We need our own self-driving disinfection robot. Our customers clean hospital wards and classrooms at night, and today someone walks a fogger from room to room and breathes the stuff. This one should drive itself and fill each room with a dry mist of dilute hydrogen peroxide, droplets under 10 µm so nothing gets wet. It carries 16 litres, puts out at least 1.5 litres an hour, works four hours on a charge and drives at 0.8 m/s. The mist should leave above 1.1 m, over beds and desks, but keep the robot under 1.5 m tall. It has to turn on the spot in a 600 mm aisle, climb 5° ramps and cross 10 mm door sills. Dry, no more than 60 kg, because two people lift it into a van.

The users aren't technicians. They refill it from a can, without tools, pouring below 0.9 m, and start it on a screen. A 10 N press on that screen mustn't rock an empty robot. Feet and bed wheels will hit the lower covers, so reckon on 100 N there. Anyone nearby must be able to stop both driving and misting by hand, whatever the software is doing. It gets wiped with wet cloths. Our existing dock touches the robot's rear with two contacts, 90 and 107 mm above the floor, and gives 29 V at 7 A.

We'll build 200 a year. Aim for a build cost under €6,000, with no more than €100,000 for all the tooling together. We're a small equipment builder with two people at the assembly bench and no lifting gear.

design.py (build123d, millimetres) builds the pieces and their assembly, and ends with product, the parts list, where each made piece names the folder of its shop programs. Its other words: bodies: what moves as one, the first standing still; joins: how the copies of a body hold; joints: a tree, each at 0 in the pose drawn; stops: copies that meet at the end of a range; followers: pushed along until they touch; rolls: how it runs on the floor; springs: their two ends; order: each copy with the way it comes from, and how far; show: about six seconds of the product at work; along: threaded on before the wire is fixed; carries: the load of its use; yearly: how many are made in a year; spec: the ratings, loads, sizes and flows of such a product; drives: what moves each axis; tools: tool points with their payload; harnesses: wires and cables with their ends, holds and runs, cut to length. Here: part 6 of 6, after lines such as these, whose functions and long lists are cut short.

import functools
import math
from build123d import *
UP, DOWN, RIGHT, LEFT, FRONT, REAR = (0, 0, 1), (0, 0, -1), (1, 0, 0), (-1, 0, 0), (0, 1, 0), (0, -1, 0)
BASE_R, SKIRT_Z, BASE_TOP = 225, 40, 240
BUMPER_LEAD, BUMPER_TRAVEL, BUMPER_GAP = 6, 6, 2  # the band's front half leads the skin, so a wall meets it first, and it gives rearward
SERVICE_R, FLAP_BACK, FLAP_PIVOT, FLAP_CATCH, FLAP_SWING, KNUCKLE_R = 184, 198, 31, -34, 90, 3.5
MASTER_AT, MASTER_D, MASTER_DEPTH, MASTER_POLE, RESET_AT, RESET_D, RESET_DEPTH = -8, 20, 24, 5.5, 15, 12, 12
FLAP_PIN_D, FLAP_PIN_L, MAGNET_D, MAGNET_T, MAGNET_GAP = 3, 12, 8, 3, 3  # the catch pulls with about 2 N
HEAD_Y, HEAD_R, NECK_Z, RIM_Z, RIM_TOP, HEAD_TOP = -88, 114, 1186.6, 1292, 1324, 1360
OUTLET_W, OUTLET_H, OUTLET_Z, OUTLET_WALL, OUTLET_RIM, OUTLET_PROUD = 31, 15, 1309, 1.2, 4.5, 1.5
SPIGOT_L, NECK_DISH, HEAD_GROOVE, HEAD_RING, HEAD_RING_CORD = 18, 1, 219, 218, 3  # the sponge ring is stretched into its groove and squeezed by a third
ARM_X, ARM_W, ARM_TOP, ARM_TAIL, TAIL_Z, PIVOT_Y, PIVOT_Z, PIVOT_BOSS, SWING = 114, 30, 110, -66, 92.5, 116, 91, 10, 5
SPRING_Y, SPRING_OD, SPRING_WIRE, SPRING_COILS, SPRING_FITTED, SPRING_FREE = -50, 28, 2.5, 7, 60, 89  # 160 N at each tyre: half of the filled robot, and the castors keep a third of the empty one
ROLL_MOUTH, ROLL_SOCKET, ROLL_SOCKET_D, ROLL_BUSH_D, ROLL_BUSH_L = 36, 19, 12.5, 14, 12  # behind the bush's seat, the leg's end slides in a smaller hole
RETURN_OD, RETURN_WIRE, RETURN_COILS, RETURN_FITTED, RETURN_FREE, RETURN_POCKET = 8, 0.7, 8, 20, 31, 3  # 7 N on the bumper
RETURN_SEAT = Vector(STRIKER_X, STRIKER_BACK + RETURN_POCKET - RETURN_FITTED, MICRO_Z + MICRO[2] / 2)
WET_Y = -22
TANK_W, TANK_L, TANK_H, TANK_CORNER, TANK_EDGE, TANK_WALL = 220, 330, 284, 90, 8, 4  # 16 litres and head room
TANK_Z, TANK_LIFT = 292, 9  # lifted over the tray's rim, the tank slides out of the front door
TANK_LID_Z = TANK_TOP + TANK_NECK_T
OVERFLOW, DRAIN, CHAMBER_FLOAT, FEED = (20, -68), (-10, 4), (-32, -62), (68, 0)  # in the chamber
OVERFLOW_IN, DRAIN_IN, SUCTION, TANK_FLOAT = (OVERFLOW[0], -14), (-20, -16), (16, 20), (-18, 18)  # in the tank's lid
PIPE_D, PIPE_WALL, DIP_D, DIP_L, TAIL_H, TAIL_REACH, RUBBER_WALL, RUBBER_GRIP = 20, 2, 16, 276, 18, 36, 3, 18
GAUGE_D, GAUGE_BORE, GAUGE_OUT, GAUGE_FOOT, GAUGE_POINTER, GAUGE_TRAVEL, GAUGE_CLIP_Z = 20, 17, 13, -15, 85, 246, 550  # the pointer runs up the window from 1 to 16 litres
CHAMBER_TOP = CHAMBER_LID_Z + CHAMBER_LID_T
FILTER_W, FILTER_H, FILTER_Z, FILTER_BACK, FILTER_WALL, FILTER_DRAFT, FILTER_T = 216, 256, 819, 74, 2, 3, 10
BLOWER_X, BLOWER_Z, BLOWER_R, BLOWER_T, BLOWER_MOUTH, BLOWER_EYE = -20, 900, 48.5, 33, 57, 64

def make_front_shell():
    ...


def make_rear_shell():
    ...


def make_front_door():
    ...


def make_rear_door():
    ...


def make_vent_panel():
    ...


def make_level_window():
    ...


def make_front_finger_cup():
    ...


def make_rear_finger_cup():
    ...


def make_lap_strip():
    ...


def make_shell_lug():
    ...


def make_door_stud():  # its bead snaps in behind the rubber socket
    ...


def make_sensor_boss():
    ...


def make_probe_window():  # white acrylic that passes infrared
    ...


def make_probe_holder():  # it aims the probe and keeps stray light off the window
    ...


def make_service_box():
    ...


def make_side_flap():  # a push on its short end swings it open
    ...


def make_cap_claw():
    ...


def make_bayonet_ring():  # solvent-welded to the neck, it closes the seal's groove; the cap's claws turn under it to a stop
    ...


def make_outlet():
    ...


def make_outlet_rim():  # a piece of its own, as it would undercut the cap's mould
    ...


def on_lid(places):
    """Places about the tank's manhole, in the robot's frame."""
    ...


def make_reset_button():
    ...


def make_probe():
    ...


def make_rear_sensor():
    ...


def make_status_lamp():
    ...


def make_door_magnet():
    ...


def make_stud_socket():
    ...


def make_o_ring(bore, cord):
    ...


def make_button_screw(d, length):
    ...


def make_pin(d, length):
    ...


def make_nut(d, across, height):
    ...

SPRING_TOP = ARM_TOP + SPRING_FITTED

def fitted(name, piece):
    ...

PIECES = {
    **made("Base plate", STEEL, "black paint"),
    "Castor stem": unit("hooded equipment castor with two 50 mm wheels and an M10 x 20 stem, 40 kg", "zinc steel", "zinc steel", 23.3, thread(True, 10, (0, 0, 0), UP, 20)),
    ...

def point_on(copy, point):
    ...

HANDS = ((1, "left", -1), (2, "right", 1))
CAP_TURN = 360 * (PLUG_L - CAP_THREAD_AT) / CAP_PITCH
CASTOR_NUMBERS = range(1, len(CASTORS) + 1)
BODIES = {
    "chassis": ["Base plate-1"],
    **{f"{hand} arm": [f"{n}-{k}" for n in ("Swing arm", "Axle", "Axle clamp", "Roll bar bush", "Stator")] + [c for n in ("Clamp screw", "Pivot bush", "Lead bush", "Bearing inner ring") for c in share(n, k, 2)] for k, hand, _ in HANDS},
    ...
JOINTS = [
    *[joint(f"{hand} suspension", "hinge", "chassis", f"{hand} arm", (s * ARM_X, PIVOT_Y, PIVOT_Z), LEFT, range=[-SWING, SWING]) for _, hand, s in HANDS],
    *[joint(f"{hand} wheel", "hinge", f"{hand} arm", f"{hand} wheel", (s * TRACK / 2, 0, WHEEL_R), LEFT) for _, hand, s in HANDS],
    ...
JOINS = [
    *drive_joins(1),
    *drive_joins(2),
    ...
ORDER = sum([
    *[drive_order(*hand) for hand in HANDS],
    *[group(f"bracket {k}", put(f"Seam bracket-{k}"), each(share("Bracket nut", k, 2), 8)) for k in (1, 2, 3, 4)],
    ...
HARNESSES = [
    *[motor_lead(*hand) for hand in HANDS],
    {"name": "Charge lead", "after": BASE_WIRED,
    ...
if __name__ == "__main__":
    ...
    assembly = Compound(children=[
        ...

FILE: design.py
        *fitted("Head seal", make_o_ring(HEAD_RING, HEAD_RING_CORD)),  # Head seal
        *fitted("Bayonet ring", make_bayonet_ring()),  # Bayonet ring
        *fitted("Cap claw", make_cap_claw()),  # Cap claw
        *fitted("Outlet", make_outlet()),  # Outlet
        *fitted("Outlet rim", make_outlet_rim()),  # Outlet rim
        *fitted("Front shell", make_front_shell()),  # Front shell
        *fitted("Rear shell", make_rear_shell()),  # Rear shell
        *fitted("Lap strip", make_lap_strip()),  # Lap strip
        *fitted("Shell lug", make_shell_lug()),  # Shell lug
        *fitted("Shell screw", make_button_screw(5, 10)),  # Shell screw
        *fitted("Stud socket", make_stud_socket()),  # Stud socket
        *fitted("Door stud", make_door_stud()),  # Door stud
        *fitted("Door magnet", make_door_magnet()),  # Door magnet
        *fitted("Front door", make_front_door()),  # Front door
        *fitted("Level window", make_level_window()),  # Level window
        *fitted("Front finger cup", make_front_finger_cup()),  # Front finger cup
        *fitted("Vent panel", make_vent_panel()),  # Vent panel
        *fitted("Rear door", make_rear_door()),  # Rear door
        *fitted("Rear finger cup", make_rear_finger_cup()),  # Rear finger cup
        *fitted("Front probe", make_probe()),  # Front probe
        *fitted("Probe window", make_probe_window()),  # Probe window
        *fitted("Probe holder", make_probe_holder()),  # Probe holder
        *fitted("Sensor boss", make_sensor_boss()),  # Sensor boss
        *fitted("Rear sensor", make_rear_sensor()),  # Rear sensor
        *fitted("Service box", make_service_box()),  # Service box
        *fitted("Side flap", make_side_flap()),  # Side flap
        *fitted("Flap pin", make_pin(FLAP_PIN_D, FLAP_PIN_L)),  # Flap pin
        *fitted("Reset button", make_reset_button()),  # Reset button
        *fitted("Reset nut", make_nut(RESET_D, 14, 3)),  # Reset nut
        *fitted("Status lamp", make_status_lamp()),  # Status lamp
    ])

product = {
    "name": "Autonomous mist disinfection robot",
    "yearly": 200,
    "pieces": PIECES,
    "bodies": BODIES,
    "joins": JOINS,
    "joints": JOINTS,
    "stops": [{"joint": f"{hand} suspension", "at": way * SWING, "between": [f"Swing arm-{k}", f"{stop}-{k}"]} for k, hand, _ in HANDS for way, stop in ((1, "Bump sleeve"), (-1, "Droop pad"))]
    + [{"joint": "side flap", "at": angle, "between": ["Side flap-1", "Service box-1"]} for angle in (0, FLAP_SWING)]
    + [{"joint": "bumper", "at": 0, "between": ["Bumper striker-1", "Switch seat-1"]}, {"joint": "bumper", "at": BUMPER_TRAVEL, "between": ["Bumper-1", "Bumper screw-1"]}],
    "followers": [{"joint": "bump switch", "between": ["Bump plunger-1", "Bumper striker-1"], "toward": 1}],
    "springs": [{"copy": f"Spring-{k}", "from": [f"{hand} arm", (s * ARM_X, SPRING_Y, ARM_TOP)], "to": ["chassis", (s * ARM_X, SPRING_Y, SPRING_TOP)]} for k, hand, s in HANDS]
    + [{"copy": "Roll bar-1", **{end: [f"{hand} arm", point_on(f"Roll bar bush-{k}", (0, 0, -ROLL_BUSH_L / 2))] for end, (k, hand, _) in zip(("from", "to"), HANDS)}}]
    + [{"copy": "Bumper spring-1", "from": ["chassis", RETURN_SEAT], "to": ["bumper", RETURN_SEAT + Vector(0, RETURN_FITTED)]}],
    "drives": [
        *[{"joint": f"{hand} wheel", "by": [f"Stator-{k}", f"Magnet ring-{k}"], "rated": 5, "peak": 12, "speed": 655} for k, hand, _ in HANDS],  # 0.8 m/s
        {"joint": "blower", "by": ["Blower-1", "Impeller-1"], "rated": 0.03, "peak": 0.06, "speed": 24000},
    ],
    "rolls": {"along": FRONT, "wheels": [[f"{hand} wheel", f"Tyre-{k}"] for k, hand, _ in HANDS] + [[f"castor roll {k}", f"Castor wheels-{k}"] for k in CASTOR_NUMBERS]},
    "tools": [{"on": "Tank-1", "at": (0, WET_Y, TANK_Z + TANK_H / 2), "payload_kg": 16}],  # the liquid
    "carries": [{"on": ["Drip tray-1"], "newtons": 160}],
    "harnesses": HARNESSES,
    "order": ORDER,
    "show": [
        {"move": {"rear door": 80}, "seconds": 0.6},
        {"move": {"filler cap": CAP_TURN}, "seconds": 0.6},
        {"move": {"gauge float": GAUGE_TRAVEL}, "seconds": 1},
        {"move": {"filler cap": 0}, "seconds": 0.6},
        {"move": {"rear door": 0}, "seconds": 0.6},
        {"light": True, "move": {"roll": 150, "blower": 720, "swivel 3": 180, "swivel 4": 180}, "seconds": 1},
        {"move": {"roll": 900, "blower": 2160}, "seconds": 2},
        {"move": {"roll": 750, "blower": 2880, "swivel 1": 180, "swivel 2": 180, "swivel 3": 0, "swivel 4": 0}, "seconds": 1},
        {"move": {"roll": 0, "blower": 4320}, "seconds": 2},
    ],
    "spec": {
        "size": [2 * BASE_R, 2 * BASE_R + BUMPER_LEAD, HEAD_TOP],
        "grams": 52000,
        "volts": 24,
        "watts": 180,
        "run_hours": 4,
        "flows": [
            {"of": "air", "in": (BLOWER_X, FILTER_BACK + 1, BLOWER_Z + 22), "out": (0, HEAD_Y - HEAD_R + 4, OUTLET_Z), "bore": 8},
            {"of": "water", "in": (*on_lid([SUCTION])[0], TANK_LID_Z - DIP_L + 5), "out": (FEED[0], WET_Y, CHAMBER_TOP - 5), "bore": 5},
        ],
    },
}
